**Background**

Builders of battery packs, chargers and solar stores must be able to connect a high-voltage DC battery and cut it off again. They need a single-pole, normally open contactor that a low-voltage control circuit works. It sits in a closed cabinet beside cells and electronics. No arc or hot gas may leave it, and dust and damp mustn't reach its contacts. About 200,000 are needed a year.

**Goals**

- Carry 500 A without end at up to 900 V DC, with cables to suit, in air of up to 50 °C.
- Break 2,000 A at 320 V once, in the discharge direction. Charging current runs the other way and is much smaller.
- Close on any control supply from 9 to 36 V, and open by itself whenever that supply goes.
- Draw at most 5 A while closing and 4 W while closed.
- Stay open, or stay closed, through a shock of 15 g in any mounting position.

**Constraints**

- Mounting: flat on a panel, with two M5 bolts 68.3 mm apart.
- Load terminals: two M8 studs 26.67 mm apart, facing away from the panel, for cable lugs with 8.4 mm holes. The nuts are tightened to 10 N m.
- At least 15 mm of surface path between the bare terminals.
- Control connection: two leads with bare ends, at least 350 mm long outside the body.
- Room: 90 mm along the bolt line, 75 mm across it and 80 mm high, without the control leads.
- Outer insulation must be self-extinguishing.
- The maker moulds plastics, winds coils and assembles switchgear. A mould may have two slides at most. Wires are soldered by hand, so an iron must reach every joint when it is made.

---

**Where the arc goes**

The hard duty is the break. An AC arc dies at the next current zero; a DC arc must be stretched and cooled until it needs more voltage than the source has. An open-air contactor does this in long chutes that vent hot gas, which the brief forbids. So the contacts go into a closed chamber of nitrogen at about 0.15 MPa, where they can't oxidise either.

A brazed ceramic chamber would hold gas well, but it needs metallised ceramic and furnace brazing, which are outside this maker's trade. I choose a moulded chamber inside a steel cup, shut by poured epoxy. The resin also insulates the studs and holds them against the nuts' torque. Everything that moves is inside, so no seal has to slide.

For the contacts I weigh one break against two. One break needs a flexible conductor for 500 A in the gas, and gives one gap per stroke. A loose bridge under two fixed studs needs no flexible, and 2.5 mm of travel gives 5 mm of gap. It wins.

Two NdFeB magnets, 32 x 12 x 4 mm, stand along the chamber and point the same way. The current runs up at one gap and down at the other, so discharge arcs are both driven outward. The price is that reverse current drives them inward, where it breaks less. A skirt and a rib in the roof part the studs there.

A contactor wired the wrong way round would thus fail at its hardest duty. So the cap has a raised plus, 5 mm across, at the stud where the discharge current must enter. With the cover towards you it is the right-hand one, as both magnets have their north poles towards the fill tube, at the back. The cap goes on only one way, with its cone over that tube.

**A coil for 9 to 36 V**

A plain coil fails on the supply range. The winding is 300 turns of 0.6 mm wire, 1.9 ohm cold and about 2.4 ohm at 85 °C. At 9 V, less some 0.6 V lost in leads and board, it gets about 3.5 A, or 1,050 ampere-turns. Straight on 36 V it would take 36²/2.4 = 540 W. A latch would save holding power, but it wouldn't open when the supply goes. So a small board gives up to 3.7 A for 100 ms, then chops the current to 1 A.

The board could lie under the coil. With 4.6 mm for its parts, its own 1 mm and another floor, that would take the height from 72.5 to about 80 mm, all the room there is, and bury the board. I put it on the side, behind a screwed cover.

**Springs and travel**

The plunger travels 3.5 mm: 2.5 to contact, then 1 of overtravel, which presses the bridge on and allows for wear. The rates follow from wire, diameter and active coils.

- Return spring, 2.0 N/mm: 3.6 mm of preload gives 7 N open, and 7.1 mm gives 14 N closed.
- Contact spring, 12.9 N/mm: 23 N as the contacts meet, 36 N at the end, so 18 N per stud.

The closed plunger thus works against 50 N. I estimate a hold of 90 N at 1 A, and at 9 V a pull of 11 N across the open gap and 43 N against 35 N as the contacts meet. These estimates need testing. The hold depends on the plunger really touching its plate: I expect 0.1 mm of gap to halve it, and 45 N wouldn't hold 50 N. So the drawings must limit the flatness and plating of both faces. The overtravel is set in each unit by the shaft's M4 x 0.5 thread, where two turns are 1 mm.

Flux runs through plunger, pole plate, cup and a steel sleeve round the plunger's bearing. All are low-carbon steel. The shaft is 316 stainless, so it doesn't bridge the pole gap. A 2 mm FKM ring keeps the resting plunger off the cup's floor, where it could stick magnetically.

**The current path**

The bridge is 17 x 4.5 mm copper, silvered. Beside its 6.2 mm hole 48.6 mm² remain, so 500 A is 10.3 A/mm². That is bearable only because the path is short and the cables draw the heat off. At an estimated 0.23 milliohm the loss is 58 W. The bridge may come near 200 °C at full current, so the only plastic it touches is its PPS bush, which is moulded through it. The bush slides on an oblong collar of the chamber floor and can't turn.

The studs are CuCr1Zr. At 10 N m the nut pulls with about 10,000/(0.2 x 8) = 6,250 N, or 183 MPa in the 6.6 mm neck. With about half the torque as twist, that makes some 240 MPa combined. Soft copper would yield.

**Shapes that suit 200,000 a year**

- Housing, cap, cover and chamber floor are moulded in flame-retardant PA6-GF30, with draft and even walls. The housing needs one slide for its screw bosses, the PBT bobbin two for its winding room.
- The arc chamber is BMC, a thermoset that stands up to arcs, with main walls of 1.2 mm or more.
- The cup is deep-drawn, which asks for a generous bottom corner. Pole plate and bridge are stamped.
- Studs and shaft are cold-headed with rolled threads. Plunger and sleeve are turned, as their diameters must run true.
- The bearing, O-ring, E-clip, shim ring, screws and coil tape are bought.

**Getting it together and shut**

Bridge, contact spring, shim and clip go on the shaft, which then passes through chamber floor and pole plate; return spring and plunger follow. Studs and fill tube are glued into the chamber. Drive and chamber are set on the wound bobbin, whose tower keys them. The coil pins now stand out of the chamber, where an iron reaches them, and the coil leads are soldered on. The coil's current crosses the gas seal in solid pins, as gas would creep between a lead's strands.

The overtravel is set and locked, and the cup goes over the stack. An O-ring between chamber and cup dams the resin. The capsule goes into the housing, and a Hall probe checks that each unit's magnets match the cap's plus. Then the seal is poured, and the gas is filled in through a copper tube, which is pinched shut. Then come the cap, its potting, the board, which is soldered from the front, and the cover, which squeezes each lead in its own slot.

**Check against the brief**

- 500 A, 900 V, 50 °C: to be tested with the real cables. If the winding is above 85 °C at a restart, the margin at 9 V shrinks, and at about 120 °C it is gone. So the heat in winding, magnets and PA6 collar must be worked out first.
- 2,000 A at 320 V: to be tested. The chamber wall is only 2.6 mm outside the stud's tip; stud pitch and body leave no more. Whether the arc's voltage can pass 320 V there has to be calculated. The buyer must still put a figure on the charging current, whose break is to be tested too.
- No arc or gas out, no dust or damp in: to be tested. The chamber is closed all round, and each unit needs a leak test, which isn't in the assembly order yet.
- 9 to 36 V: the board is meant for this range; pull-in to be tested. Opening needs no supply, as both springs push the plunger down.
- 5 A closing: met, 3.7 A. 4 W closed: the hot coil takes 2.4 W; the board's loss is to be tested.
- 15 g: open, 7 N holds 39 g of moving parts to 18 g, or 17 g upside down; met if the spring's drawing keeps at least 6.2 N of preload. Closed, the shock adds at most 5.7 N to 50 N against the estimated 90 N; to be tested.
- Bolts at 68.3 mm and M8 studs at 26.67 mm: met. A cap lug comes within 4.2 mm of each bolt's axis, so the bolts need a slim hex key and not a socket.
- 10 N m: the neck's 240 MPa is under the 310 MPa or so at which aged CuCr1Zr yields, but slick silvered threads pull harder. That sum is still to be done and the temper specified; the resin's grip is to be tested.
- 15 mm of surface: met, 17.6 mm round the barrier's end. Lugs much wider than the collars shorten it: over 18.5 mm, to less than 15 mm along the deck, even if they point away from each other. Over 25 mm they foul the barrier, so the buyer must be asked for their width and direction.
- Leads: met, 390 mm.
- Room: met, 80.5 x 65.6 x 72.5 mm, with screw heads and studs.
- Self-extinguishing: met by the moulded outer parts, which are V0; the epoxy that shows in the cap's windows and the leads' XLPE are to be tested.
- Two slides, joints in reach of an iron: met.

One thing stays open: only the board can be serviced; a worn capsule means a new contactor.

design.py (build123d, millimetres) builds the pieces and their assembly, and ends with product, the parts list, where each made piece names the folder of its shop programs. Its other words: bodies: what moves as one, the first standing still; joins: how the copies of a body hold; joints: a tree, each at 0 in the pose drawn; stops: copies that meet at the end of a range; followers: pushed along until they touch; springs: their two ends; cables: drawn only; order: each copy with the way it comes from, and how far; show: about six seconds of the product at work; stands: false if it is held, hung or bolted down; mounted: what a wall, door or bench holds; set: formed after fitting; in_place: wound, tied or threaded where it sits; yearly: how many are made in a year; spec: the ratings, loads, sizes and flows of such a product; tools: tool points with their payload; harnesses: wires and cables with their ends, holds and runs, cut to length; fills: oil, gas, sand, potting or vacuum in a vessel, not drawn. Part 1 of 2:

FILE: design.py
"""Epoxy-sealed high voltage DC contactor, 500 A, with a coil economizer. It is drawn open."""
from functools import cache
from math import asin, cos, pi, radians, sin, sqrt, tan

from build123d import *


DRAFT = 0.6
FIT, PLAY, KEY_PLAY = 0.1, 0.2, 0.3  # a side: small seats, large moulded ones, and where several tolerances add up
BLEND = 0.5  # moulded corners
UP = (Align.CENTER, Align.CENTER, Align.MIN)

# Housing and mounting bushes
BODY_R, HOUSING_H = 26.5, 51.5
HOUSING_FLOOR, FLOOR_BLEND = 1.8, 1.5
MOUNT_PITCH, MOUNT_BORE = 68.3, 5.8  # for two M5 bolts
MOUNT_OD, MOUNT_H, MOUNT_CHAMFER = 7.8, 12.2, 0.15
MOUNT_GRIP, MOUNT_SEAT = 0.06, 5.5
FLANGE_H, EAR_R, FLANGE_WALL, RIB_W, EYE_R = 12, 6.1, 1.9, 2, 5.7
POCKET_FLOOR = 2
SCREW_PITCH, SCREW_Z = 30.4, 26.3
SCREW_HEAD_D, SCREW_HEAD_H, SCREW_CROWN, RECESS_D, RECESS_W = 4.9, 2.1, 1.5, 3.2, 0.8
SCREW_D, SCREW_L, SCREW_POINT = 2.6, 12, 2
BOSS_D, PILOT_D, PILOT_DEPTH = 5.8, 2.2, 9

# Top cap
TOP, DECK_T, BAND_H, BAND_R, BAND_DRAFT = 53, 1.5, 12, 29, 1.5
SPOKE_W, RING_R, WINDOW_R, WINDOW_CORNER = 9.2, 10.1, 26.6, 1.3
CAP_GRIP, CAP_SEAT = 0.09, 3  # the band is tight on the housing's rim, and dams the top potting
BARRIER_L, BARRIER_T, BARRIER_H, FOOT_W, FOOT_FRONT = 20, 1.6, 10.5, 2.9, 11
CONE_Y, CONE_R, CONE_TOP_R, CONE_H = 19.8, 3.7, 3, 10.5
CONE_WALL, COLLAR_PLAY = 1, 0.4
LUG_R, LUG_W, LUG_H, LUG_DROP = 30, 4, 4.2, 0.9
PLUS_X, PLUS_L, PLUS_W, PLUS_H = 25.3, 5, 1.2, 0.4  # polarity mark, lower than the stud's collar
POTTING_DROP = 0.3

# Studs
STUD_PITCH, STUD_D, STUD_LEAD, STUD_L, STUD_CHAMFER = 26.67, 8, 1.25, 17, 0.8  # M8 stud for a cable lug
COLLAR_D, COLLAR_RISE, COLLAR_CHAMFER, KNURL_RISE, NECK_D, NECK_L = 15.9, 2.5, 0.2, 0.5, 6.6, 1.8
TIP_D, TIP_CHAMFER, ROOT_D, ANCHOR_D, ANCHOR_W = 8, 0.5, 12, 10.8, 1

# Cover and board
COVER_W, COVER_H, COVER_Z, COVER_Y, COVER_EDGE, COVER_DRAFT = 41.6, 28.4, 29.2, -34.5, 1.2, 1
COVER_WALL, COVER_DEPTH, STANDOFF_H, SCREW_HOLE = 1.5, 17.5, 1.2, 2.9
BOARD_W, BOARD_H, BOARD_T, BOARD_Z, BOARD_CORNER = 37.4, 22, 1, 28, 1
COIL_PAD_X, COIL_PAD_Z, CONTROL_PADS_X, CONTROL_PAD_Z = 1.9, 36.8, (12.8, 16.6), 34.6
NOTCH_PITCH, CONTROL_NOTCH_X = 2.7, 13.6
NOTCH_W, NOTCH_DRAFT, NOTCH_FLARE, FLARE_ANGLE = 2, 5, 0.4, 30  # each lead is squeezed in a slot of its own

# Leads
LEAD, LEAD_D, CORE_D, STRIP_L = "AWG22 XLPE 600 V", 2.35, 0.8, 5  # UL 3321, 150 C, tinned strands
LEAD_X, LOOP_R, LOOP_TURNS, LOOP_L = 2.3, 6.1, range(15, 196, 30), 28  # the coil leads arch over the rim
LEAD_LEAN, LEAD_RISE, LAP_L, BARE_L, POTTED_L, DROP_L = 15, 7, 3, 1, 3, 4.5  # the coil leads in the resin and in the cover
CONTROL_L, HANK_STEP = 390, 6  # the control leads outside the cover
CONTROL_INSIDE_L, CONTROL_OUT = (7.8, 8.7), ((-0.1, 1, 0.9), (-0.3, 1, 0.6))  # red and black, from their pads to the slots
TIE_AT, TIE_R, TIE_D = (41, -26.5, 48.5), 4.8, 1.6

# Magnet circuit
STROKE, OVERTRAVEL = 3.5, 1
CUP_OD, CUP_T, CUP_H, CUP_CORNER, CUP_LEAD = 48, 1.5, 45.2, 3, 0.8
BOBBIN_H, CHEEK_T, CHEEK_R, HUB_R, COIL_R, TAPE_T = 17.5, 1.4, 21.2, 11.5, 20.6, 0.3
COIL_TURNS, COIL_WIRE, COIL_OHMS, HOLD_AMPS = 300, 0.6, 1.9, 1  # 14 layers, of 22 and 21 turns
TOWER_W, TOWER_T, TOWER_H, TOWER_CORNER, WIRE_SLOT, START_GROOVE = 8.4, 3.4, 6, 1, 1.2, 0.75
PIN_D, PIN_Y, PIN_SEAT, PIN_CHAMFER = 1, -18, 4, 0.2
WINDING_Y, WINDING_LEAN, WINDING_L = (-17.1, COIL_WIRE / 2 - COIL_R), (0, 20), (9.8, 9.9)  # its start and its finish
WRAP_H, WRAP_LEAN = 2.5, 42  # where they meet their pins
SLEEVE_OD, SLEEVE_H, SLEEVE_CHAMFER, SLEEVE_GRIP, SLEEVE_SEAT = 21, 12, 0.3, 0.08, 3
BEARING_BORE, BEARING_OD, BEARING_JOINT = 16, 18, 0.25  # wrapped bush 16 x 18 x 12
BEARING_LEAD, SEAT_LEAD, LEAD_IN_ANGLE = 0.6, 1, 20  # of the bush and of its H7 seat
BUFFER_OD, BUFFER_ID, BUFFER_T = 15.4, 8, 2
PLATE_T, PLATE_HOLE, PLATE_CORNER = 2.5, 6.4, 1.5
PLUNGER_D, POLE_CHAMFER, PLUNGER_CHAMFER = 15.92, 0.3, 0.5
SEAT_D, SEAT_DEPTH, VENT_D, VENT_X = 9, 6.5, 1.8, 6.25
SHAFT_D, SHAFT_LEAD, SHAFT_THREAD, SHAFT_CHAMFER = 4, 0.5, 7, 0.3  # M4 x 0.5, by which the overtravel is set
HEAD_D, HEAD_H, SLOT_W, SLOT_DEPTH = 6.5, 1.2, 0.8, 1
CLIP_GROOVE, CLIP_OD, CLIP_T, CLIP_THROAT, CLIP_MOUTH, GROOVE_W, CLIP_RISE = 3.2, 7, 0.6, 2.7, 4, 0.65, 0.6  # DIN 6799
WASHER_ID, WASHER_OD, WASHER_T = 4.06, 8, 0.5  # DIN 988 shim ring 4 x 8 x 0.5
RETURN_OD, RETURN_WIRE, RETURN_COILS, RETURN_FREE = 8.5, 0.8, 4, 13.6

# Contacts and arc chamber
CONTACT_OD, CONTACT_WIRE, CONTACT_COILS, CONTACT_FREE, CONTACT_FITTED = 6.2, 0.9, 3, 8.7, 6.9
BRIDGE_L, BRIDGE_W, BRIDGE_T, BRIDGE_CORNER, BRIDGE_HOLE, BRIDGE_PLAY = 30, 17, 4.5, 6, 6.2, 0.8
BUSH_BORE, BUSH_T, BUSH_WALL, SHROUD_H, WELL_H, WELL_FLOOR = 4.2, 1, 1.1, 6.5, 5, 1.4
FLOOR_T, GUIDE_L, GUIDE_W, GUIDE_CORNER, GUIDE_H = 1, 14, 12, 1.5, 7.5
CHAMBER_WALL, FOOT_WALL, LEDGE_Z, ROOF_Z, DOME_H, SKIRT_H = 1.5, 1.2, 32, 45, 3.3, 1.5
ORING_BORE, ORING_CORD, GLAND_DEPTH, GLAND_W = 42, 1.5, 1.2, 2.1
MAGNET_L, MAGNET_T, MAGNET_H, MAGNET_CORNER = 32, 4, 12, 0.5
CAGE_L, CAGE_WALL, CAGE_H = 24, 1.4, 6
TUBE_D, TUBE_WALL, TUBE_L, SOCKET_D, SOCKET_H = 2, 0.4, 25, 4.8, 6
PINCH_W, PINCH_L, PINCH_RAMP = 3.3, 3, 1
PIN_BOSS_H, FUNNEL_D = 3, 2.8
SEAL_Z, COLLAR_Z, SPLICE_Z = 51, 49, 45

# Heights and radii that follow
CUP_R = CUP_OD / 2 - CUP_T
PLATE_R, STACK_R, GLAND_R = CUP_R - FIT, CUP_R - PLAY, CUP_R - GLAND_DEPTH
SLEEVE_Z = HOUSING_FLOOR + CUP_T
BOBBIN_Z = SLEEVE_Z + FIT  # the stack presses the sleeve, and not the cheek, on the cup's floor
SLEEVE_SHOULDER = SLEEVE_H - FIT
PLATE_Z = BOBBIN_Z + BOBBIN_H
PIN_Z = PLATE_Z + TOWER_H - PIN_SEAT
PIN_L = SPLICE_Z - PIN_Z
WRAP_Z = PLATE_Z + TOWER_H + WRAP_H
FLOOR_Z = PLATE_Z + PLATE_T
CHAMBER_Z = FLOOR_Z + FLOOR_T
PLUNGER_Z = SLEEVE_Z + BUFFER_T
PLUNGER_H = PLATE_Z - STROKE - PLUNGER_Z
RETURN_FITTED = SEAT_DEPTH + STROKE
RETURN_Z = PLATE_Z - RETURN_FITTED
CLIP_Z = CHAMBER_Z + CLIP_RISE
WASHER_Z = CLIP_Z + CLIP_T
BUSH_Z = WASHER_Z + WASHER_T + CONTACT_FITTED
BRIDGE_Z = BUSH_Z + BUSH_T
CONTACT_Z = BRIDGE_Z + BRIDGE_T + STROKE - OVERTRAVEL
SHAFT_L = BRIDGE_Z + BRIDGE_T + WELL_FLOOR - PLUNGER_Z
SHAFT_GROOVE = CLIP_Z - PLUNGER_Z
WELL_R = HEAD_D / 2 + PLAY
DOME_R = WELL_R + BUSH_WALL + KEY_PLAY
TIP_L = ROOF_Z - CONTACT_Z
COLLAR_FOOT = COLLAR_Z - CONTACT_Z
COLLAR_TOP = TOP + COLLAR_RISE - CONTACT_Z
ANCHOR_Z = (TIP_L + COLLAR_FOOT - ANCHOR_W) / 2
FLAT_Y = BRIDGE_W / 2 + BRIDGE_PLAY + CHAMBER_WALL
BAND_Z, RIM_Z = TOP - BAND_H, HOUSING_H - CAP_SEAT
BOARD_Y = COVER_Y + COVER_WALL + STANDOFF_H + BOARD_T
SIDES = (-1, 1)
MOUNTS = [(side * MOUNT_PITCH / 2, 0) for side in SIDES]
STUDS = [(side * STUD_PITCH / 2, 0) for side in SIDES]
SCREWS_X = [side * SCREW_PITCH / 2 for side in SIDES]
PINS = [(side * LEAD_X, PIN_Y) for side in SIDES]
LEAD_WAY = Vector(0, 0, 1).rotate(Axis.X, LEAD_LEAN)
MAGNETS = [(0, side * (FLAT_Y + MAGNET_T / 2)) for side in SIDES]


def lean(height, angle=DRAFT):
    return height * tan(radians(angle))


def body_r(z):
    return BODY_R - lean(z)


def bore_r(z):
    return CUP_OD / 2 + PLAY + lean(z - HOUSING_FLOOR)


def band_r(z):
    return BAND_R - lean(HOUSING_H - z, BAND_DRAFT)


def turned(*points):
    """A body of revolution about z from its half section (r, z)."""
    with BuildPart() as body:
        with BuildSketch(Plane.XZ):
            with BuildLine():
                Polyline(*points, close=True)
            make_face()
        revolve(axis=Axis.Z)
    return body.part


def ring(outside, bore, height):
    with BuildPart() as part:
        Cylinder(outside / 2, height, align=UP)
        Hole(bore / 2)
    return part.part


def diamond(inset=0):
    """The flange's outline: straight sides from the body to each ear."""
    slant = asin((BODY_R - EAR_R) / (MOUNT_PITCH / 2))
    x, y = (BODY_R - inset) / sin(slant), (BODY_R - inset) / cos(slant)
    with BuildSketch() as outline:
        Polygon((x, 0), (0, y), (-x, 0), (0, -y), align=None)
        fillet(outline.vertices().filter_by(lambda v: abs(v.X) > x - FIT), EAR_R - inset)
        fillet(outline.vertices().filter_by(lambda v: abs(v.Y) > y - FIT), BODY_R - inset)
    return outline.sketch


def tower(margin=0):
    """The outline of the bobbin's terminal tower, which keys pole plate, floor and chamber."""
    with BuildSketch() as outline:
        with Locations((0, PIN_Y)):
            RectangleRounded(TOWER_W + 2 * margin, TOWER_T + 2 * margin, TOWER_CORNER + margin)
    return outline.sketch


def tower_bay(margin):
    """The room round the tower, open to the rim."""
    with BuildSketch() as bay:
        with Locations((0, PIN_Y + TOWER_T / 2 + margin)):
            RectangleRounded(TOWER_W + 2 * margin, CUP_R, TOWER_CORNER + margin, align=(Align.CENTER, Align.MAX))
    return bay.sketch


def guide(margin=0):
    """The outline of the floor's collar, over which the bridge bush slides without turning."""
    with BuildSketch() as outline:
        RectangleRounded(GUIDE_L + 2 * margin, GUIDE_W + 2 * margin, GUIDE_CORNER + margin)
    return outline.sketch


def windows():
    """The cap's openings, through which the potting is poured."""
    with BuildSketch() as openings:
        Circle(WINDOW_R)
        Rectangle(2 * BAND_R, SPOKE_W, mode=Mode.SUBTRACT)
        with Locations(*STUDS):
            Circle(RING_R, mode=Mode.SUBTRACT)
        with Locations((0, BAND_R - FOOT_FRONT)):
            SlotOverall(2 * BAND_R, FOOT_W, rotation=90, mode=Mode.SUBTRACT)  # behind the cone
        corners = openings.vertices().filter_by(lambda v: abs(abs(v.Y) - SPOKE_W / 2) < FIT)
        fillet(corners, WINDOW_CORNER)
        with Locations((0, CONE_Y)):
            Circle(CONE_R, mode=Mode.SUBTRACT)
    return openings.sketch


def bush_relief():
    """The drafted part of a mounting hole, under the seat that grips the bush's knurl."""
    seat, depth = (MOUNT_OD - MOUNT_GRIP) / 2, FLANGE_H - MOUNT_SEAT
    return turned((0, 0), (seat + lean(depth, 1), 0), (seat, depth), (0, depth))


def make_housing():
    with BuildPart() as housing:
        extrude(diamond(), FLANGE_H, taper=DRAFT)
        with BuildSketch(Plane.XY.offset(FLANGE_H)) as pockets:
            add(diamond(FLANGE_WALL))
            Circle(body_r(FLANGE_H), mode=Mode.SUBTRACT)
            Rectangle(MOUNT_PITCH, RIB_W, mode=Mode.SUBTRACT)
            with Locations(*MOUNTS):
                Circle(EYE_R, mode=Mode.SUBTRACT)
            fillet(pockets.vertices(), BLEND)
        extrude(amount=POCKET_FLOOR - FLANGE_H, taper=DRAFT, mode=Mode.SUBTRACT)
        add(turned((0, FLANGE_H), (body_r(FLANGE_H), FLANGE_H), (body_r(RIM_Z), RIM_Z), (body_r(RIM_Z), HOUSING_H), (0, HOUSING_H)))
        boss_faces = Plane.XZ.offset(-BOARD_Y)
        with BuildSketch(boss_faces):
            with Locations(*[(x, SCREW_Z) for x in SCREWS_X]):
                Circle(BOSS_D / 2)
        extrude(amount=BOARD_Y / 2, taper=-1)
        with Locations(boss_faces), Locations(*[(x, SCREW_Z) for x in SCREWS_X]):
            Hole(PILOT_D / 2, PILOT_DEPTH)
        with Locations((0, 0, HOUSING_FLOOR)):
            Cone(bore_r(HOUSING_FLOOR), bore_r(HOUSING_H), HOUSING_H - HOUSING_FLOOR, align=UP, mode=Mode.SUBTRACT)
        fillet(housing.edges(Select.LAST).filter_by(GeomType.CIRCLE).sort_by(Axis.Z)[0], FLOOR_BLEND)
        with Locations(*MOUNTS):
            Hole((MOUNT_OD - MOUNT_GRIP) / 2)
            add(bush_relief(), mode=Mode.SUBTRACT)
    return housing.part


def make_mounting_bush():
    with BuildPart() as bush:
        add(ring(MOUNT_OD, MOUNT_BORE, MOUNT_H))
        chamfer(bush.edges().filter_by(GeomType.CIRCLE), MOUNT_CHAMFER)
    return bush.part


def cone_room():
    """The hollow that guards the fill tube."""
    with BuildPart() as room:
        with Locations((0, CONE_Y)):
            Cone(CONE_R - CONE_WALL + FIT, CONE_TOP_R - CONE_WALL, DECK_T + CONE_H - CONE_WALL, align=UP)
        fillet(room.edges().sort_by(Axis.Z)[-1], BLEND)
    return room.part


def make_top_cap():
    """Its origin lies under the deck, where it sits on the housing's rim."""
    hem, lug_top, seat = DECK_T - BAND_H, DECK_T - LUG_DROP, body_r(RIM_Z) - CAP_GRIP / 2
    with BuildPart() as cap:
        add(turned((body_r(BAND_Z) + PLAY, hem), (band_r(BAND_Z), hem), (BAND_R, 0), (BAND_R, DECK_T),
                   (0, DECK_T), (0, 0), (seat, 0), (seat, -CAP_SEAT)))
        fillet(cap.edges().group_by(Axis.Z)[0].sort_by(SortBy.RADIUS)[-1], BLEND)
        extrude(windows(), DECK_T, mode=Mode.SUBTRACT)
        with Locations(*STUDS):
            Hole(COLLAR_D / 2 + COLLAR_PLAY)
        with BuildSketch() as lugs:
            Rectangle(2 * LUG_R, LUG_W)
            Rectangle(2 * band_r(BAND_Z) - 1, LUG_W, mode=Mode.SUBTRACT)
        extrude(amount=lug_top)
        extrude(lugs.sketch, lug_top - LUG_H, taper=1)
        with BuildSketch(Plane.XY.offset(DECK_T)):
            RectangleRounded(BARRIER_T, BARRIER_L, BLEND)
        extrude(amount=BARRIER_H, taper=1)
        with BuildSketch(Plane.XY.offset(DECK_T)):  # a plus at the stud where the discharge current enters
            with Locations((PLUS_X, 0)):
                Rectangle(PLUS_L, PLUS_W)
                Rectangle(PLUS_W, PLUS_L)
        extrude(amount=PLUS_H)
        with Locations((0, CONE_Y, DECK_T)):
            Cone(CONE_R, CONE_TOP_R, CONE_H, align=UP)
        fillet(cap.edges(Select.LAST).filter_by(GeomType.CIRCLE).sort_by(Axis.Z)[-1], BLEND)
        add(cone_room(), mode=Mode.SUBTRACT)
    return cap.part


def cover_room():
    """The cover's inside; the cover lies face up, with y up in the product."""
    with BuildPart() as room:
        with BuildSketch(Plane.XY.offset(-COVER_DEPTH)):
            RectangleRounded(COVER_W - 2 * COVER_WALL, COVER_H - 2 * COVER_WALL, 2 * BLEND)
        extrude(amount=COVER_DEPTH - COVER_WALL, taper=COVER_DRAFT)
        fillet(room.edges().group_by(Axis.Z)[-1], BLEND)
    return room.part


COVER_PLACE = Location((0, COVER_Y, COVER_Z), (90, 0, 0))
COVER_TOP = COVER_Z + COVER_H / 2 - lean(COVER_Y + COVER_DEPTH + BAND_R, COVER_DRAFT)
NOTCH_Z = COVER_TOP - (COVER_WALL + NOTCH_FLARE) / 2
NOTCH_R = band_r(NOTCH_Z) + LEAD_D / 2
COIL_NOTCH, CONTROL_NOTCH = [[Vector(x, -sqrt(NOTCH_R**2 - x**2), NOTCH_Z) for x in (mid - NOTCH_PITCH / 2, mid + NOTCH_PITCH / 2)]
                             for mid in (0, CONTROL_NOTCH_X)]


def lead_slot(at):
    """The strain relief: the band pushes a lead home as the cover goes on. The mouth flares, so that no edge cuts the lead."""
    with BuildPart() as slot:
        with BuildSketch(Plane((at.X, at.Y, COVER_TOP - NOTCH_FLARE))) as outline:
            Circle(NOTCH_W / 2)
            Trapezoid(NOTCH_W + 2 * lean(LEAD_D, NOTCH_DRAFT), LEAD_D, 90 - NOTCH_DRAFT, rotation=180, align=(Align.CENTER, Align.MAX))
        extrude(amount=-COVER_WALL)
        extrude(outline.sketch, 2 * NOTCH_FLARE, taper=-FLARE_ANGLE)
        extrude(slot.faces().sort_by(Axis.Z)[-1], COVER_H / 2)
    return slot.part


def cover_seat():
    """What the cover's rim is cut to: the body, the band, and a slot for each lead."""
    step, end = BAND_Z - 2 * PLAY, COVER_Z + COVER_H
    root = step - lean(band_r(step) - body_r(step), NOTCH_DRAFT)  # the mould shuts off on this step
    with BuildPart() as seat:
        add(turned((0, 0), (body_r(0) + PLAY, 0), (body_r(root) + PLAY, root), (band_r(step) + PLAY, step), (band_r(end) + PLAY, end), (0, end)))
        add([lead_slot(at) for at in COIL_NOTCH + CONTROL_NOTCH])
    return COVER_PLACE.inverse() * seat.part


def make_cover():
    with BuildPart() as cover:
        with BuildSketch(Plane.XY.offset(-COVER_DEPTH)):
            RectangleRounded(COVER_W, COVER_H, COVER_EDGE + BLEND)
        extrude(amount=COVER_DEPTH, taper=COVER_DRAFT)
        fillet(cover.edges().group_by(Axis.Z)[-1], COVER_EDGE)
        add(cover_room(), mode=Mode.SUBTRACT)
        with Locations(*[(x, SCREW_Z - COVER_Z, -COVER_WALL - STANDOFF_H) for x in SCREWS_X]):
            Cylinder(SCREW_HEAD_D / 2, STANDOFF_H, align=UP)
            Hole(SCREW_HOLE / 2)
        add(cover_seat(), mode=Mode.SUBTRACT)
    return cover.part


def make_board():
    with BuildPart() as board:
        with BuildSketch():
            RectangleRounded(BOARD_W, BOARD_H, BOARD_CORNER)
            with Locations(*[(x, SCREW_Z - BOARD_Z) for x in SCREWS_X]):
                Circle(SCREW_HOLE / 2, mode=Mode.SUBTRACT)
        extrude(amount=BOARD_T)
    return board.part


def make_screw():
    with BuildPart() as screw:
        Cylinder(SCREW_HEAD_D / 2, SCREW_HEAD_H, align=UP)
        fillet(screw.edges().sort_by(Axis.Z)[-1], SCREW_CROWN)
        add(turned((0, 0), (SCREW_D / 2, 0), (SCREW_D / 2, SCREW_POINT - SCREW_L), (SCREW_D / 10, -SCREW_L), (0, -SCREW_L)))
        for turn in (-45, 45):  # cross recess
            with BuildSketch(Plane.XZ.rotated((0, 0, turn))):
                floor = SCREW_HEAD_H - RECESS_D / 2
                Polygon((-RECESS_W, floor), (RECESS_W, floor), (RECESS_D / 2, SCREW_HEAD_H), (-RECESS_D / 2, SCREW_HEAD_H), align=None)
            extrude(amount=RECESS_W / 2, both=True, mode=Mode.SUBTRACT)
    return screw.part


@cache
def make_stud():
    neck, end = COLLAR_TOP + NECK_L, COLLAR_TOP + STUD_L
    with BuildPart() as stud:
        Cylinder(TIP_D / 2, TIP_L, align=UP)  # the fixed contact
        chamfer(stud.edges().sort_by(Axis.Z)[0], TIP_CHAMFER)
        with Locations((0, 0, TIP_L)):
            Cylinder(ROOT_D / 2, COLLAR_FOOT - TIP_L, align=UP)  # smooth up to its groove, to seal; knurled above, to bear the nut's torque
        with Locations((0, 0, ANCHOR_Z)):
            add(ring(ROOT_D, ANCHOR_D, ANCHOR_W), mode=Mode.SUBTRACT)
        with Locations((0, 0, COLLAR_FOOT)):
            Cylinder(COLLAR_D / 2, COLLAR_TOP - COLLAR_FOOT, align=UP)  # knurled where it is potted
        chamfer(stud.edges().sort_by(Axis.Z)[-1], COLLAR_CHAMFER)
        add(turned((0, COLLAR_TOP), (NECK_D / 2, COLLAR_TOP), (NECK_D / 2, neck), (STUD_D / 2, neck),
                   (STUD_D / 2, end - STUD_CHAMFER), (STUD_D / 2 - STUD_CHAMFER, end), (0, end)))
    return stud.part


def cup_form(radius, corner, height):
    with BuildPart() as form:
        Cylinder(radius, height, align=UP)
        fillet(form.edges().sort_by(Axis.Z)[0], corner)
    return form.part


def make_iron_cup():
    with BuildPart() as cup:
        add(cup_form(CUP_OD / 2, CUP_CORNER + CUP_T, CUP_H))
        with Locations((0, 0, CUP_T)):
            add(cup_form(CUP_R, CUP_CORNER, CUP_H), mode=Mode.SUBTRACT)
        with Locations((0, 0, CUP_H - CUP_LEAD)):
            Cone(CUP_R, CUP_R + lean(CUP_LEAD, LEAD_IN_ANGLE), CUP_LEAD, align=UP, mode=Mode.SUBTRACT)  # leads the O-ring in
    return cup.part


CHEEK_ROOT = CHEEK_T + lean(CHEEK_R - HUB_R, 1)
COIL_H = BOBBIN_H - 2 * CHEEK_ROOT


def make_bobbin():
    seat, relief, eye = (SLEEVE_OD - SLEEVE_GRIP) / 2, SLEEVE_SHOULDER - SLEEVE_SEAT, (BEARING_OD + SLEEVE_OD) / 4
    under = BOBBIN_H - CHEEK_ROOT
    with BuildPart() as bobbin:
        add(turned((seat + lean(relief), 0), (STACK_R - CUP_CORNER, 0), (CHEEK_R, CHEEK_T - BLEND), (CHEEK_R, CHEEK_T), (HUB_R, CHEEK_ROOT),
                   (HUB_R, under), (PLATE_R, under + lean(PLATE_R - HUB_R, 1)), (PLATE_R, BOBBIN_H),
                   (eye + lean(BOBBIN_H - SLEEVE_SHOULDER), BOBBIN_H), (eye, SLEEVE_SHOULDER), (seat, SLEEVE_SHOULDER), (seat, relief)))
        extrude(Plane.XY.offset(BOBBIN_H) * tower(), TOWER_H, taper=DRAFT)
        with BuildSketch(Plane.XY.offset(BOBBIN_H)) as slot:  # the winding's ends pass up through cheek and tower
            with Locations((0, PIN_Y + TOWER_T / 2)):
                Rectangle(WIRE_SLOT, CUP_R, align=(Align.CENTER, Align.MAX))
        extrude(amount=-CHEEK_ROOT, mode=Mode.SUBTRACT)
        extrude(slot.sketch, TOWER_H, taper=-DRAFT, mode=Mode.SUBTRACT)
        chamfer(bobbin.edges().group_by(Axis.Z)[-1], BLEND)  # also at the slot, where the enamelled ends bend to their pins
        with BuildSketch(Plane.XZ.offset(HUB_R)):  # the start lead lies in this groove, clear of the layers
            with Locations((0, under)):
                Rectangle(WIRE_SLOT, 2 * START_GROOVE)
        extrude(amount=-PIN_Y - HUB_R, taper=-DRAFT, mode=Mode.SUBTRACT)
        with Locations(*[(x, y, PIN_Z - BOBBIN_Z) for x, y in PINS]):
            add(make_coil_pin(), mode=Mode.SUBTRACT)  # moulded in
    return bobbin.part


def make_coil():
    return ring(2 * COIL_R, 2 * HUB_R, COIL_H)


def make_coil_tape():
    return ring(2 * (COIL_R + TAPE_T), 2 * COIL_R, COIL_H)


def make_coil_pin():
    with BuildPart() as pin:
        Cylinder(PIN_D / 2, PIN_L, align=UP)
        chamfer(pin.edges().filter_by(GeomType.CIRCLE), PIN_CHAMFER)
    return pin.part


def make_flux_sleeve():
    seat = BEARING_OD / 2
    with BuildPart() as sleeve:
        Cylinder(SLEEVE_OD / 2, SLEEVE_H, align=UP)
        chamfer(sleeve.edges().sort_by(Axis.Z)[-1], SLEEVE_CHAMFER)
        with Locations((0, 0, SLEEVE_H)):
            CounterSinkHole(seat, seat + lean(SEAT_LEAD, LEAD_IN_ANGLE), counter_sink_angle=2 * LEAD_IN_ANGLE)
    return sleeve.part


def make_bearing():
    with BuildPart() as bearing:
        Cylinder(BEARING_OD / 2, SLEEVE_H, align=UP)
        chamfer(bearing.edges().filter_by(GeomType.CIRCLE), BEARING_LEAD, angle=LEAD_IN_ANGLE, reference=bearing.faces().filter_by(GeomType.CYLINDER)[0])
        Hole(BEARING_BORE / 2)
        chamfer(bearing.edges(Select.LAST).filter_by(GeomType.CIRCLE), 2 * FIT)
        Box(BEARING_JOINT, BEARING_OD, SLEEVE_H, align=(Align.CENTER, Align.MAX, Align.MIN), mode=Mode.SUBTRACT)
    return bearing.part


def make_buffer():
    """The plunger rests on it; it takes the knock of opening."""
    return ring(BUFFER_OD, BUFFER_ID, BUFFER_T)


def make_pole_plate():
    with BuildPart() as plate:
        with BuildSketch() as disc:
            Circle(PLATE_R)
            add(tower_bay(KEY_PLAY), mode=Mode.SUBTRACT)
            fillet(disc.vertices().filter_by(lambda v: v.Y < PIN_Y), PLATE_CORNER)
        extrude(amount=PLATE_T)
        Hole(PLATE_HOLE / 2)
    return plate.part


def make_plunger():
    with BuildPart() as plunger:
        Cylinder(PLUNGER_D / 2, PLUNGER_H, align=UP)
        chamfer(plunger.edges().sort_by(Axis.Z)[0], PLUNGER_CHAMFER)
        chamfer(plunger.edges().sort_by(Axis.Z)[-1], POLE_CHAMFER)
        with Locations((0, 0, PLUNGER_H)):
            CounterBoreHole(SHAFT_D / 2, SEAT_D / 2, SEAT_DEPTH)
        with Locations((VENT_X, 0)):
            Hole(VENT_D / 2)  # lets the gas pass, so that it doesn't brake the plunger; takes the setting tool's pin
    return plunger.part


def make_shaft():
    with BuildPart() as shaft:
        Cylinder(SHAFT_D / 2, SHAFT_L, align=UP)
        chamfer(shaft.edges().sort_by(Axis.Z)[0], SHAFT_CHAMFER)
        with Locations((0, 0, SHAFT_L)):
            Cylinder(HEAD_D / 2, HEAD_H, align=UP)
        chamfer(shaft.edges().sort_by(Axis.Z)[-1], SHAFT_CHAMFER)
        with Locations((0, 0, SHAFT_GROOVE)):
            add(ring(SHAFT_D, CLIP_GROOVE, GROOVE_W), mode=Mode.SUBTRACT)
        Box(SHAFT_D, SLOT_W, SLOT_DEPTH, align=UP, mode=Mode.SUBTRACT)  # for the setting tool's blade
    return shaft.part


def make_clip():
    with BuildPart() as clip:
        with BuildSketch():
            Circle(CLIP_OD / 2)
            Circle(CLIP_GROOVE / 2, mode=Mode.SUBTRACT)
            mouth = CLIP_MOUTH / 2
            Polygon((0, -CLIP_THROAT / 2), (CLIP_OD, -mouth), (CLIP_OD, mouth), (0, CLIP_THROAT / 2), align=None, mode=Mode.SUBTRACT)
        extrude(amount=CLIP_T)
    return clip.part


def make_washer():
    return ring(WASHER_OD, WASHER_ID, WASHER_T)


def make_return_spring():
    return ring(RETURN_OD, RETURN_OD - 2 * RETURN_WIRE, RETURN_FITTED)


def make_contact_spring():
    return ring(CONTACT_OD, CONTACT_OD - 2 * CONTACT_WIRE, CONTACT_FITTED)


def make_bridge():
    with BuildPart() as bridge:
        with BuildSketch():
            RectangleRounded(BRIDGE_L, BRIDGE_W, BRIDGE_CORNER)
        extrude(amount=BRIDGE_T)
        Hole(BRIDGE_HOLE / 2)
    return bridge.part


def make_bridge_bush():
    """Moulded through the bridge, so that no seam leads from the copper to the shaft."""
    top = BUSH_T + BRIDGE_T
    with BuildPart() as bush:
        extrude(Plane.XY.offset(BUSH_T) * guide(PLAY + BUSH_WALL), -BUSH_T - SHROUD_H, taper=DRAFT)
        extrude(guide(PLAY), -SHROUD_H, taper=-DRAFT, mode=Mode.SUBTRACT)  # the shroud keeps spatter from spring and pole gap
        Cylinder(BRIDGE_HOLE / 2, top, align=UP)
        with Locations((0, 0, top)):
            Cone(WELL_R + BUSH_WALL, WELL_R + BUSH_WALL - lean(WELL_H), WELL_H, align=UP)
        with Locations((0, 0, top + WELL_FLOOR)):  # the well hides the shaft's head from the arcs
            Cone(WELL_R, WELL_R + lean(WELL_H), WELL_H, align=UP, mode=Mode.SUBTRACT)
        Hole(BUSH_BORE / 2)
    return bush.part


def make_chamber_floor():
    with BuildPart() as floor:
        Cylinder(STACK_R, FLOOR_T, align=UP)
        extrude(tower(PLAY), FLOOR_T, mode=Mode.SUBTRACT)
        top = Plane.XY.offset(FLOOR_T + GUIDE_H)
        extrude(top * guide(), -GUIDE_H, taper=-DRAFT)
        extrude(top * guide(-FLOOR_T), -GUIDE_H, taper=DRAFT, mode=Mode.SUBTRACT)
        with Locations((0, 0, BLEND - PLATE_T)):
            Cylinder((PLATE_HOLE - FIT) / 2, PLATE_T - BLEND, align=UP)  # lines the pole plate's hole, as the shaft's upper bearing
        Hole(BUSH_BORE / 2)
    return floor.part


def chamber_form(radius, wall):
    """The chamber's outside, or the room inside it: round below the ledges, with two flats above."""
    ledge, roof = LEDGE_Z - CHAMBER_Z - wall, ROOF_Z - CHAMBER_Z - wall
    dome = DOME_R + CHAMBER_WALL - wall
    with BuildPart() as form:
        Cone(radius, radius - lean(roof), roof, align=UP)
        with BuildSketch(Plane.YZ):
            flat = FLAT_Y - wall
            Polygon((flat, ledge), (CUP_R, ledge), (CUP_R, roof), (flat - lean(roof - ledge), roof), align=None)
            mirror(about=Plane.YZ)
        extrude(amount=CUP_R, both=True, mode=Mode.SUBTRACT)
        if wall:
            fillet(form.edges().group_by(Axis.Z)[-1], BLEND)
        with Locations((0, 0, roof)):
            Cone(dome, dome - lean(DOME_H), DOME_H, align=UP)  # room for the bush's well
    return form.part


def chamber_room():
    return chamber_form(GLAND_R - FOOT_WALL, CHAMBER_WALL)


def magnet_cages():
    """A rail and two end stops keep each magnet from jumping to the iron cup before it is potted."""
    with BuildSketch() as cages:
        with Locations((0, FLAT_Y + MAGNET_T + KEY_PLAY + CAGE_WALL / 2)):
            RectangleRounded(CAGE_L, CAGE_WALL, BLEND)
        with Locations(*[(side * (MAGNET_L / 2 + KEY_PLAY + CAGE_WALL / 2), FLAT_Y + BLEND) for side in SIDES]):
            RectangleRounded(CAGE_WALL, 2 * CHAMBER_WALL, BLEND)
        mirror(about=Plane.XZ)
    return cages.sketch


@cache
def make_arc_chamber():
    ledge, ceiling = LEDGE_Z - CHAMBER_Z, ROOF_Z - CHAMBER_Z - CHAMBER_WALL
    with BuildPart() as chamber:
        add(chamber_form(STACK_R, 0))
        add(chamber_room(), mode=Mode.SUBTRACT)
        add(turned((GLAND_R, 0), (CUP_R, 0), (CUP_R, GLAND_W), (GLAND_R + lean(GLAND_W), GLAND_W)), mode=Mode.SUBTRACT)  # the O-ring's seat
        with BuildPart():  # walls the coil's terminals off from the arcs
            extrude(tower_bay(KEY_PLAY + FOOT_WALL), ledge - BLEND, taper=-DRAFT)
            extrude(tower_bay(KEY_PLAY), ledge - BLEND, taper=DRAFT, mode=Mode.SUBTRACT)
            Cylinder(GLAND_R - BLEND, ledge, align=UP, mode=Mode.INTERSECT)
        with BuildSketch(Plane.XY.offset(ceiling)):  # skirt and rib part the studs
            Circle(DOME_R + CHAMBER_WALL)
            Rectangle(CHAMBER_WALL, 2 * FLAT_Y - CHAMBER_WALL)
            Circle(DOME_R, mode=Mode.SUBTRACT)
        extrude(amount=-SKIRT_H, taper=1)
        extrude(Plane.XY.offset(ledge) * magnet_cages(), CAGE_H, taper=DRAFT)
        extrude(Plane.XY.offset(ledge) * tower(), PIN_BOSS_H, taper=DRAFT)
        with Locations(*[(x, y, ledge - CHAMBER_WALL) for x, y in PINS]):
            Cone(FUNNEL_D / 2, (PIN_D + FIT) / 2, CHAMBER_WALL, align=UP, mode=Mode.SUBTRACT)
            Hole((PIN_D + FIT) / 2)
        with Locations((0, CONE_Y, ledge)):
            Cone(SOCKET_D / 2, SOCKET_D / 2 - lean(SOCKET_H), SOCKET_H, align=UP)
            Cone((TUBE_D + FIT) / 2, (TUBE_D + FIT) / 2 + lean(SOCKET_H), SOCKET_H, align=UP, mode=Mode.SUBTRACT)
            Hole(TUBE_D / 2 - TUBE_WALL, CHAMBER_WALL)
        with Locations(*STUDS):
            Hole(TIP_D / 2 + FIT)
    return chamber.part


def make_oring():
    """Dams the seal's resin between chamber and cup."""
    with BuildPart() as oring:
        Torus((ORING_BORE + ORING_CORD) / 2, ORING_CORD / 2)
    return oring.part


def make_magnet():
    with BuildPart() as magnet:
        with BuildSketch(Plane.XZ):
            RectangleRounded(MAGNET_L, MAGNET_H, MAGNET_CORNER, align=(Align.CENTER, Align.MIN))
        extrude(amount=MAGNET_T / 2, both=True)
    return magnet.part


def make_fill_tube():
    """Pinched shut after the nitrogen is in."""
    flat = TUBE_L - PINCH_L
    with BuildPart() as tube:
        add(ring(TUBE_D, TUBE_D - 2 * TUBE_WALL, flat - PINCH_RAMP))
        with BuildSketch(Plane.XY.offset(flat - PINCH_RAMP)):
            Circle(TUBE_D / 2)
        with BuildSketch(Plane.XY.offset(flat)) as pinch:
            Ellipse(PINCH_W / 2, TUBE_WALL)
        loft()
        extrude(pinch.sketch, PINCH_L)
    return tube.part


def potted_leads():
    """The room that the coil leads and their solder laps take in the resin."""
    with BuildPart() as leads:
        with Locations(*[(x, y, SPLICE_Z) for x, y in PINS]):
            Cylinder(LEAD_D / 2, 2 * LEAD_RISE, rotation=(LEAD_LEAN, 0, 0), align=UP)
            with Locations((0, 0, -LAP_L)):
                Cylinder((PIN_D + CORE_D) / 2, LAP_L + BLEND, align=UP)
    return leads.part


def make_seal():
    """It stands on the O-ring, covers the chamber, and grips the cup's wall inside and out."""
    # It also creeps into the blind corners by the O-ring and under the cup
    gland, corner, mid_wall = CHAMBER_Z + GLAND_W, SLEEVE_Z + CUP_CORNER, CUP_R + CUP_T / 2
    with BuildPart() as seal:
        add(turned((0, gland), (mid_wall, gland), (mid_wall, corner), (bore_r(corner), corner), (bore_r(SEAL_Z), SEAL_Z), (0, SEAL_Z)))
        with Locations((0, 0, HOUSING_FLOOR)):
            add(make_iron_cup(), mode=Mode.SUBTRACT)
        with Locations((0, 0, CHAMBER_Z)):
            add(chamber_form(STACK_R, 0), mode=Mode.SUBTRACT)
            add(make_arc_chamber(), mode=Mode.SUBTRACT)
        with Locations(*[(x, y, CONTACT_Z) for x, y in STUDS]):
            add(make_stud(), mode=Mode.SUBTRACT)
        with Locations(*[(x, y, LEDGE_Z) for x, y in MAGNETS]):
            Box(MAGNET_L, MAGNET_T + 2 * KEY_PLAY, MAGNET_H, align=UP, mode=Mode.SUBTRACT)
        with Locations((0, CONE_Y, LEDGE_Z)):
            Cylinder(TUBE_D / 2 + PLAY, SOCKET_H, align=UP, mode=Mode.SUBTRACT)
            Hole(TUBE_D / 2)
        with Locations(*[(x, y, LEDGE_Z) for x, y in PINS]):
            Cylinder(PIN_D, PIN_BOSS_H, align=UP, mode=Mode.SUBTRACT)
            Cylinder(PIN_D / 2, SPLICE_Z - LEDGE_Z, align=UP, mode=Mode.SUBTRACT)
        add(potted_leads(), mode=Mode.SUBTRACT)
    return seal.part


def make_top_potting():
    under_deck = HOUSING_H - SEAL_Z
    with BuildPart() as potting:
        Cone(bore_r(SEAL_Z), bore_r(HOUSING_H), under_deck, align=UP)
        extrude(Plane.XY.offset(under_deck) * windows(), DECK_T - POTTING_DROP)
        with Locations(*STUDS):
            Cylinder(COLLAR_D / 2 + COLLAR_PLAY, TOP - POTTING_DROP - SEAL_Z, align=UP)
            Hole(COLLAR_D / 2)
        with Locations((0, CONE_Y)):
            Hole(TUBE_D / 2)
        with Locations((0, 0, -SEAL_Z)):
            add(potted_leads(), mode=Mode.SUBTRACT)
    return potting.part


TIE_TAILS = [[(4, -6, 3), (9, -6, 3), (16, -6, 2.5), (23, -6, 1), (29, -6, 1)], [(4, -4.5, 4.5), (9, -7, 1.5), (15, -7, -1.5), (21.5, -7.5, -5)]]


def make_twist_tie():
    knot = (0, -TIE_R * cos(radians(45)), TIE_R * sin(radians(45)))
    with BuildPart() as tie:
        Torus(TIE_R, TIE_D / 2, rotation=(0, 90, 0))
        for tail in TIE_TAILS:
            with BuildLine() as path:
                Spline(knot, *tail)
            with BuildSketch(Plane(path.line @ 0, z_dir=path.line % 0)):
                Circle(TIE_D / 2 - FIT)
            sweep(path=path.line)
    return tie.part


# Each control lead goes three times round the hank; in the tie, seven strands lie round the eighth
IN_TIE = [Vector(TIE_AT) + Vector(0, 0, TIE_R - (TIE_D + LEAD_D) / 2).rotate(Axis.X, k * 360 / 7) for k in range(7)]
RED_HANK = [(14.5, -27.5, 47.5), (24, -25.5, 51),
            IN_TIE[6], (51.5, -23, 44), (51, -24.5, 23), (36, -25.5, 15), (25, -29.5, 29.5), (28.5, -29.5, 48.5),
            IN_TIE[0], (54.5, -26, 46.5), (60, -25.5, 27), (48.5, -27, 14.5), (32.5, -27.5, 24.5), (32, -28.5, 46),
            IN_TIE[1], (57, -28, 47), (64, -28.5, 28), (52.5, -33.5, 13.5), (35.5, -32, 22.5), (34.5, -26, 42.5),
            IN_TIE[4], (53, -27.5, 42.5), (63, -30, 37.5), (71, -29.5, 29.5)]
BLACK_HANK = [(17, -25.5, 47), (25, -22.5, 49),
              IN_TIE[5], (49, -20, 43), (50.5, -22.5, 20), (35.5, -25, 7), (23.5, -27, 22.5), (26.5, -24.5, 43.5),
              TIE_AT, (52, -25.5, 45.5), (57.5, -28.5, 26), (49, -28.5, 11.5), (33.5, -31, 20), (31.5, -29.5, 40),
              IN_TIE[3], (55.5, -31, 44), (57.5, -31.5, 25), (45.5, -31.5, 11), (31, -33.5, 21.5), (30, -32, 41.5),
              IN_TIE[2], (51, -32.5, 47), (60.5, -34, 39), (65.5, -32.5, 30)]
HANKS = [Spline(slot, *hank, tangents=[(0, 0, 1), (Vector(hank[-1]) - hank[-2]).normalized()], tangent_scalars=(1, 1))
         for slot, hank in zip(CONTROL_NOTCH, (RED_HANK, BLACK_HANK))]
COIL_POLES = [(-1, "SW", "Coil pin-1"), (1, "VP", "Coil pin-2")]  # the chopped pole takes the innermost layer


def winding_ends():
    """The coil's own wire, up through the tower's slot; each end is wrapped three times round its pin and soldered."""
    ends, runs, wires = {}, [], []
    for (side, net, pin), end, y, slant, length in zip(COIL_POLES, ("start", "finish"), WINDING_Y, WINDING_LEAN, WINDING_L):
        wrap = (side * LEAD_X, PIN_Y - side * (PIN_D + COIL_WIRE) / 2, WRAP_Z)
        ends[end] = {"on": "Coil-1", "by": "lead", "at": (0, y, PLATE_Z - CHEEK_ROOT), "out": Vector(0, 0, 1).rotate(Axis.X, -slant)}
        ends[f"{net} pin"] = {"on": pin, "by": "solder", "at": wrap, "out": Vector(0, 0, -1).rotate(Axis.Y, side * WRAP_LEAN)}
        runs.append([end, length, f"{net} pin"])
        wires.append([net, f"{end}.1", f"{net} pin.1", f"{pi * COIL_WIRE**2 / 4:.2f} mm2 enamelled brown", HOLD_AMPS])
    return {"name": "Winding ends", "after": "Coil-1", "ends": ends, "runs": runs, "wires": wires}

def coil_leads():
    """From the pins, out of the resin, over the rim and down to the board. Only the solid pins pass the seal, as gas would leak between strands."""
    ends, holds, runs, wires = {}, {}, [], []
    for (side, net, pin), ref, slot in zip(COIL_POLES, ("J4", "J3"), COIL_NOTCH):
        tip = Vector(side * LEAD_X, PIN_Y, SPLICE_Z)
        spoke = LEAD_WAY.rotate(Axis.X, -90) * LOOP_R
        centre = tip + LEAD_WAY * LEAD_RISE - spoke
        loop = [centre + spoke.rotate(Axis.X, turn) + ((slot.X - tip.X) * (turn / LOOP_TURNS[-1])**2, 0, 0) for turn in LOOP_TURNS]
        ends[f"{net} pin"] = {"on": pin, "by": "solder", "at": tip, "out": LEAD_WAY}
        ends[ref] = {"board": "Economizer board-1", "ref": ref, "out": (-0.2 * side, 0.35, 1), "after": "@economizer"}  # the tinned tip is bent into its hole
        holds[f"{net} resin"] = {"by": "Epoxy seal-1", "at": tip + LEAD_WAY * (BARE_L + POTTED_L), "along": LEAD_WAY, "after": "Epoxy seal-1"}
        holds[f"{net} slot"] = {"by": "Cover-1", "at": slot, "along": (0, 0, -1), "after": "Cover-1"}
        runs += [{"via": [f"{net} pin", POTTED_L, f"{net} resin", LOOP_L, *loop, f"{net} slot"], "dressed": True}, [f"{net} slot", DROP_L, ref]]
        wires.append([net, f"{ref}.1", f"{net} pin.1", f"{LEAD} black", HOLD_AMPS])
    return {"name": "Coil leads", "after": "@header", "ends": ends, "holds": holds, "runs": runs, "wires": wires}


def control_leads():
    """The 9 to 36 V supply: soldered in the board on the bench, gripped by the cover, and coiled by hand for shipping."""
    ends, holds, runs, wires = {}, {}, [], []
    for colour, net, ref, out, length, slot, hank in zip(("red", "black"), ("VIN", "GND"), ("J1", "J2"), CONTROL_OUT, CONTROL_INSIDE_L, CONTROL_NOTCH, HANKS):
        turns = [hank @ (s / hank.length) for s in range(HANK_STEP, CONTROL_L, HANK_STEP)]
        ends[ref] = {"board": "Economizer board-1", "ref": ref, "out": out}
        ends[f"{colour} end"] = {"by": "open", "at": hank @ 1, "out": -(hank % 1)}
        holds[f"{colour} slot"] = {"by": "Cover-1", "at": slot, "along": (0, 0, 1), "after": "Cover-1"}
        runs += [[ref, length, f"{colour} slot"], {"via": [f"{colour} slot", CONTROL_L, *turns, f"{colour} end"], "dressed": True}]
        wires.append([net, f"{ref}.1", f"{colour} end.1", f"{LEAD} {colour}", HOLD_AMPS])
    return {"name": "Control leads", "after": "Economizer board-1", "ends": ends, "holds": holds, "runs": runs, "wires": wires}


if __name__ == "__main__":
    mounting_bush, screw, pin, magnet = make_mounting_bush(), make_screw(), make_coil_pin(), make_magnet()
    assembly = Compound(children=[
        Location() * make_housing(),  # Housing-1
        *[Location(at) * mounting_bush for at in MOUNTS],  # Mounting bush
        Location((0, 0, HOUSING_FLOOR)) * make_iron_cup(),  # Iron cup-1
        Location((0, 0, BOBBIN_Z)) * make_bobbin(),  # Bobbin-1
        Location((0, 0, BOBBIN_Z + CHEEK_ROOT)) * make_coil(),  # Coil-1
        Location((0, 0, BOBBIN_Z + CHEEK_ROOT)) * make_coil_tape(),  # Coil tape-1
        *[Location((x, y, PIN_Z)) * pin for x, y in PINS],  # Coil pin
        Location((0, 0, SLEEVE_Z)) * make_flux_sleeve(),  # Flux sleeve-1
        Location((0, 0, SLEEVE_Z)) * make_bearing(),  # Plunger bearing-1
        Location((0, 0, SLEEVE_Z)) * make_buffer(),  # Buffer-1
        Location((0, 0, PLATE_Z)) * make_pole_plate(),  # Pole plate-1
        Location((0, 0, PLUNGER_Z)) * make_plunger(),  # Plunger-1
        Location((0, 0, PLUNGER_Z)) * make_shaft(),  # Shaft-1
        Location((0, 0, CLIP_Z), (0, 0, 90)) * make_clip(),  # Clip-1
        Location((0, 0, RETURN_Z)) * make_return_spring(),  # Return spring-1
        Location((0, 0, WASHER_Z)) * make_washer(),  # Seat washer-1
        Location((0, 0, WASHER_Z + WASHER_T)) * make_contact_spring(),  # Contact spring-1
        Location((0, 0, BUSH_Z)) * make_bridge_bush(),  # Bridge bush-1
        Location((0, 0, BRIDGE_Z)) * make_bridge(),  # Contact bridge-1
        Location((0, 0, FLOOR_Z)) * make_chamber_floor(),  # Chamber floor-1
        Location((0, 0, CHAMBER_Z)) * make_arc_chamber(),  # Arc chamber-1
        Location((0, 0, CHAMBER_Z + GLAND_W / 2)) * make_oring(),  # Chamber O-ring-1
        *[Location((x, y, CONTACT_Z)) * make_stud() for x, y in STUDS],  # Terminal stud
        *[Location((x, y, LEDGE_Z)) * magnet for x, y in MAGNETS],  # Blowout magnet
        Location((0, CONE_Y, LEDGE_Z)) * make_fill_tube(),  # Fill tube-1
        Location() * make_seal(),  # Epoxy seal-1
        Location((0, 0, HOUSING_H)) * make_top_cap(),  # Top cap-1
        Location((0, 0, SEAL_Z)) * make_top_potting(),  # Top potting-1
        Location((0, BOARD_Y - BOARD_T, BOARD_Z), (90, 180, 0)) * make_board(),  # Economizer board-1
        COVER_PLACE * make_cover(),  # Cover-1
        *[Location((x, COVER_Y, SCREW_Z), (90, 0, 0)) * screw for x in SCREWS_X],  # Cover screw
        Location(TIE_AT) * make_twist_tie(),  # Twist tie-1
    ])

GREY, EPOXY = "#b4b6c0 plastic", "#bdb388 plastic"
product = {
    "name": "Epoxy-sealed high voltage DC contactor",
    "yearly": 200000,
    "pieces": {
        "Housing": {"folder": "housing", "material": "PA6-GF30 V0", "finish": GREY},
        "Mounting bush": {"folder": "mounting_bush", "material": "brass C360", "finish": "brass"},
        "Iron cup": {"folder": "iron_cup", "material": "steel DC01", "finish": "nickel"},  # annealed after drawing
        "Bobbin": {"folder": "bobbin", "material": "PBT-GF30 V0", "finish": "black plastic"},
        "Coil": {"folder": "coil", "material": "copper winding", "finish": "copper"},
        "Coil tape": {"bought": "adhesive polyester insulating tape 14 wide", "material": "polyester film", "finish": "#e0c030 plastic", "grams": 0.7},  # five turns
        "Coil pin": {"folder": "coil_pin", "material": "brass C260", "finish": "tin"},
        "Flux sleeve": {"folder": "flux_sleeve", "material": "mild steel S235", "finish": "nickel"},
        "Plunger bearing": {"bought": "wrapped composite bush 16 x 18 x 12", "material": "mild steel strip with sintered bronze and PTFE lining",
                            "finish": "tin-plated steel", "grams": 4.8},
        "Buffer": {"folder": "buffer", "material": "rubber FKM", "finish": "black rubber"},
        "Pole plate": {"folder": "pole_plate", "material": "steel DC01", "finish": "nickel"},
        "Plunger": {"folder": "plunger", "material": "free-cutting steel 11SMnPb30", "finish": "nickel",
                    "threads": [{"male": False, "d": SHAFT_D, "pitch": SHAFT_LEAD, "from": [0, 0, 0], "to": [0, 0, PLUNGER_H - SEAT_DEPTH]}]},
        "Shaft": {"folder": "shaft", "material": "stainless steel 316", "finish": "stainless steel",  # stays non-magnetic when headed
                  "threads": [{"male": True, "d": SHAFT_D, "pitch": SHAFT_LEAD, "from": [0, 0, 0], "to": [0, 0, SHAFT_THREAD]}]},
        "Clip": {"bought": "DIN6799 3.2"},
        "Return spring": {"folder": "return_spring", "material": "stainless steel 304", "finish": "stainless steel"},
        "Seat washer": {"bought": "shim ring 4 x 8 x 0.5, steel, DIN 988", "material": "steel strip, cold rolled", "finish": "steel", "grams": 0.15},
        "Contact spring": {"folder": "contact_spring", "material": "stainless steel 304", "finish": "stainless steel"},
        "Bridge bush": {"folder": "bridge_bush", "material": "PPS-GF40", "finish": "#8a6d4a plastic"},
        "Contact bridge": {"folder": "contact_bridge", "material": "copper ETP", "finish": "silver"},
        "Chamber floor": {"folder": "chamber_floor", "material": "PA6-GF30 V0", "finish": "#e6e0cf plastic"},
        "Arc chamber": {"folder": "arc_chamber", "material": "BMC", "finish": "#e6e0cf plastic"},
        "Chamber O-ring": {"bought": f"ORING {ORING_BORE}x{ORING_CORD}", "material": "rubber FKM"},
        "Terminal stud": {"folder": "terminal_stud", "material": "copper CuCr1Zr", "finish": "silver",  # the neck bears 10 N m
                          "threads": [{"male": True, "d": STUD_D, "pitch": STUD_LEAD, "from": [0, 0, COLLAR_TOP + NECK_L], "to": [0, 0, COLLAR_TOP + STUD_L]}]},
        "Blowout magnet": {"folder": "blowout_magnet", "material": "magnet NdFeB", "finish": "nickel"},  # a grade for 150 C; both have north towards the fill tube, to suit the cap's plus
        "Fill tube": {"folder": "fill_tube", "material": "copper", "finish": "copper", "set": True},
        "Epoxy seal": {"folder": "epoxy_seal", "material": "cast epoxy", "finish": EPOXY},  # filled with alumina
        "Top cap": {"folder": "top_cap", "material": "PA6-GF30 V0", "finish": GREY},
        "Top potting": {"folder": "top_potting", "material": "cast epoxy", "finish": EPOXY},
        "Economizer board": {"folder": "economizer_board", "material": "FR4", "finish": "green"},
        "Cover": {"folder": "cover", "material": "PA6-GF30 V0", "finish": GREY},
        "Cover screw": {"bought": "TAPPING 2.6x12", "finish": "stainless steel"},
        "Twist tie": {"bought": "twist tie 100 long", "material": "PVC", "finish": "black plastic", "grams": 0.3},  # round a steel wire
    },
    "bodies": {
        "frame": ["Housing-1"],  # the buffer lies captive in it with play
        "armature": ["Plunger-1", "Shaft-1", "Clip-1", "Seat washer-1"],
        "bridge": ["Contact bridge-1", "Bridge bush-1"],
    },
    "joins": [
        ["Mounting bush-1", "Housing-1", "press"], ["Mounting bush-2", "Housing-1", "press"], ["Top cap-1", "Housing-1", "press"],
        ["Plunger bearing-1", "Flux sleeve-1", "press"], ["Flux sleeve-1", "Bobbin-1", "press"],
        ["Coil-1", "Bobbin-1", "linked"], ["Coil tape-1", "Coil-1", "glue"],
        ["Bridge bush-1", "Contact bridge-1", "overmould"], ["Bobbin-1", "Coil pin-1", "overmould"], ["Bobbin-1", "Coil pin-2", "overmould"],
        ["Shaft-1", "Plunger-1", "glue"],  # thread locker, once the overtravel is set
        *[[copy, "Arc chamber-1", "glue"] for copy in ("Terminal stud-1", "Terminal stud-2", "Fill tube-1")],  # paste epoxy shuts their holes before the pour
        *[["Epoxy seal-1", copy, "glue"] for copy in ("Housing-1", "Iron cup-1", "Arc chamber-1", "Terminal stud-1", "Terminal stud-2",
                                                      "Blowout magnet-1", "Blowout magnet-2", "Fill tube-1", "Coil pin-1", "Coil pin-2", "Top potting-1")],
        *[["Top potting-1", copy, "glue"] for copy in ("Top cap-1", "Housing-1", "Terminal stud-1", "Terminal stud-2", "Fill tube-1")],
    ],
    "joints": [
        {"name": "stroke", "type": "slide", "on": "frame", "moves": "armature", "at": [0, 0, PLUNGER_Z + PLUNGER_H / 2], "axis": [0, 0, 1], "range": [0, STROKE]},
        {"name": "overtravel", "type": "slide", "on": "armature", "moves": "bridge", "at": [0, 0, BRIDGE_Z], "axis": [0, 0, 1], "range": [-OVERTRAVEL, 0]},
    ],
    "stops": [
        {"joint": "stroke", "at": 0, "between": ["Plunger-1", "Buffer-1"]},
        {"joint": "stroke", "at": STROKE, "between": ["Plunger-1", "Pole plate-1"]},
        {"joint": "overtravel", "at": 0, "between": ["Bridge bush-1", "Shaft-1"]},
    ],
    "followers": [{"joint": "overtravel", "between": ["Contact bridge-1", "Terminal stud-1"], "toward": 1}],  # it rocks to meet both studs
    "springs": [
        {"copy": "Return spring-1", "from": ["armature", [0, 0, RETURN_Z]], "to": ["frame", [0, 0, PLATE_Z]]},
        {"copy": "Contact spring-1", "from": ["armature", [0, 0, WASHER_Z + WASHER_T]], "to": ["bridge", [0, 0, BUSH_Z]]},
    ],
    # Every wire carries the holding current at most, after 3.7 A for 100 ms. The load cables and their lugs are the installer's
    "harnesses": [winding_ends(), coil_leads(), control_leads()],
    "cables": [{"d": CORE_D, "finish": "silver", "through": [["frame", hank @ 1 + (hank % 1) * s, hank % 1] for s in (0, STRIP_L)]} for hank in HANKS],
    "fills": [{"in": "Iron cup-1", "of": "nitrogen gas", "litres": 0.02}],  # at 0.15 MPa
    "order": [
        {"group": "bridge", "steps": [
            {"put": ["Contact bridge-1"]},
            {"put": ["Bridge bush-1"], "from": [0, 0, 1], "travel": 20}]},  # moulded through the bridge
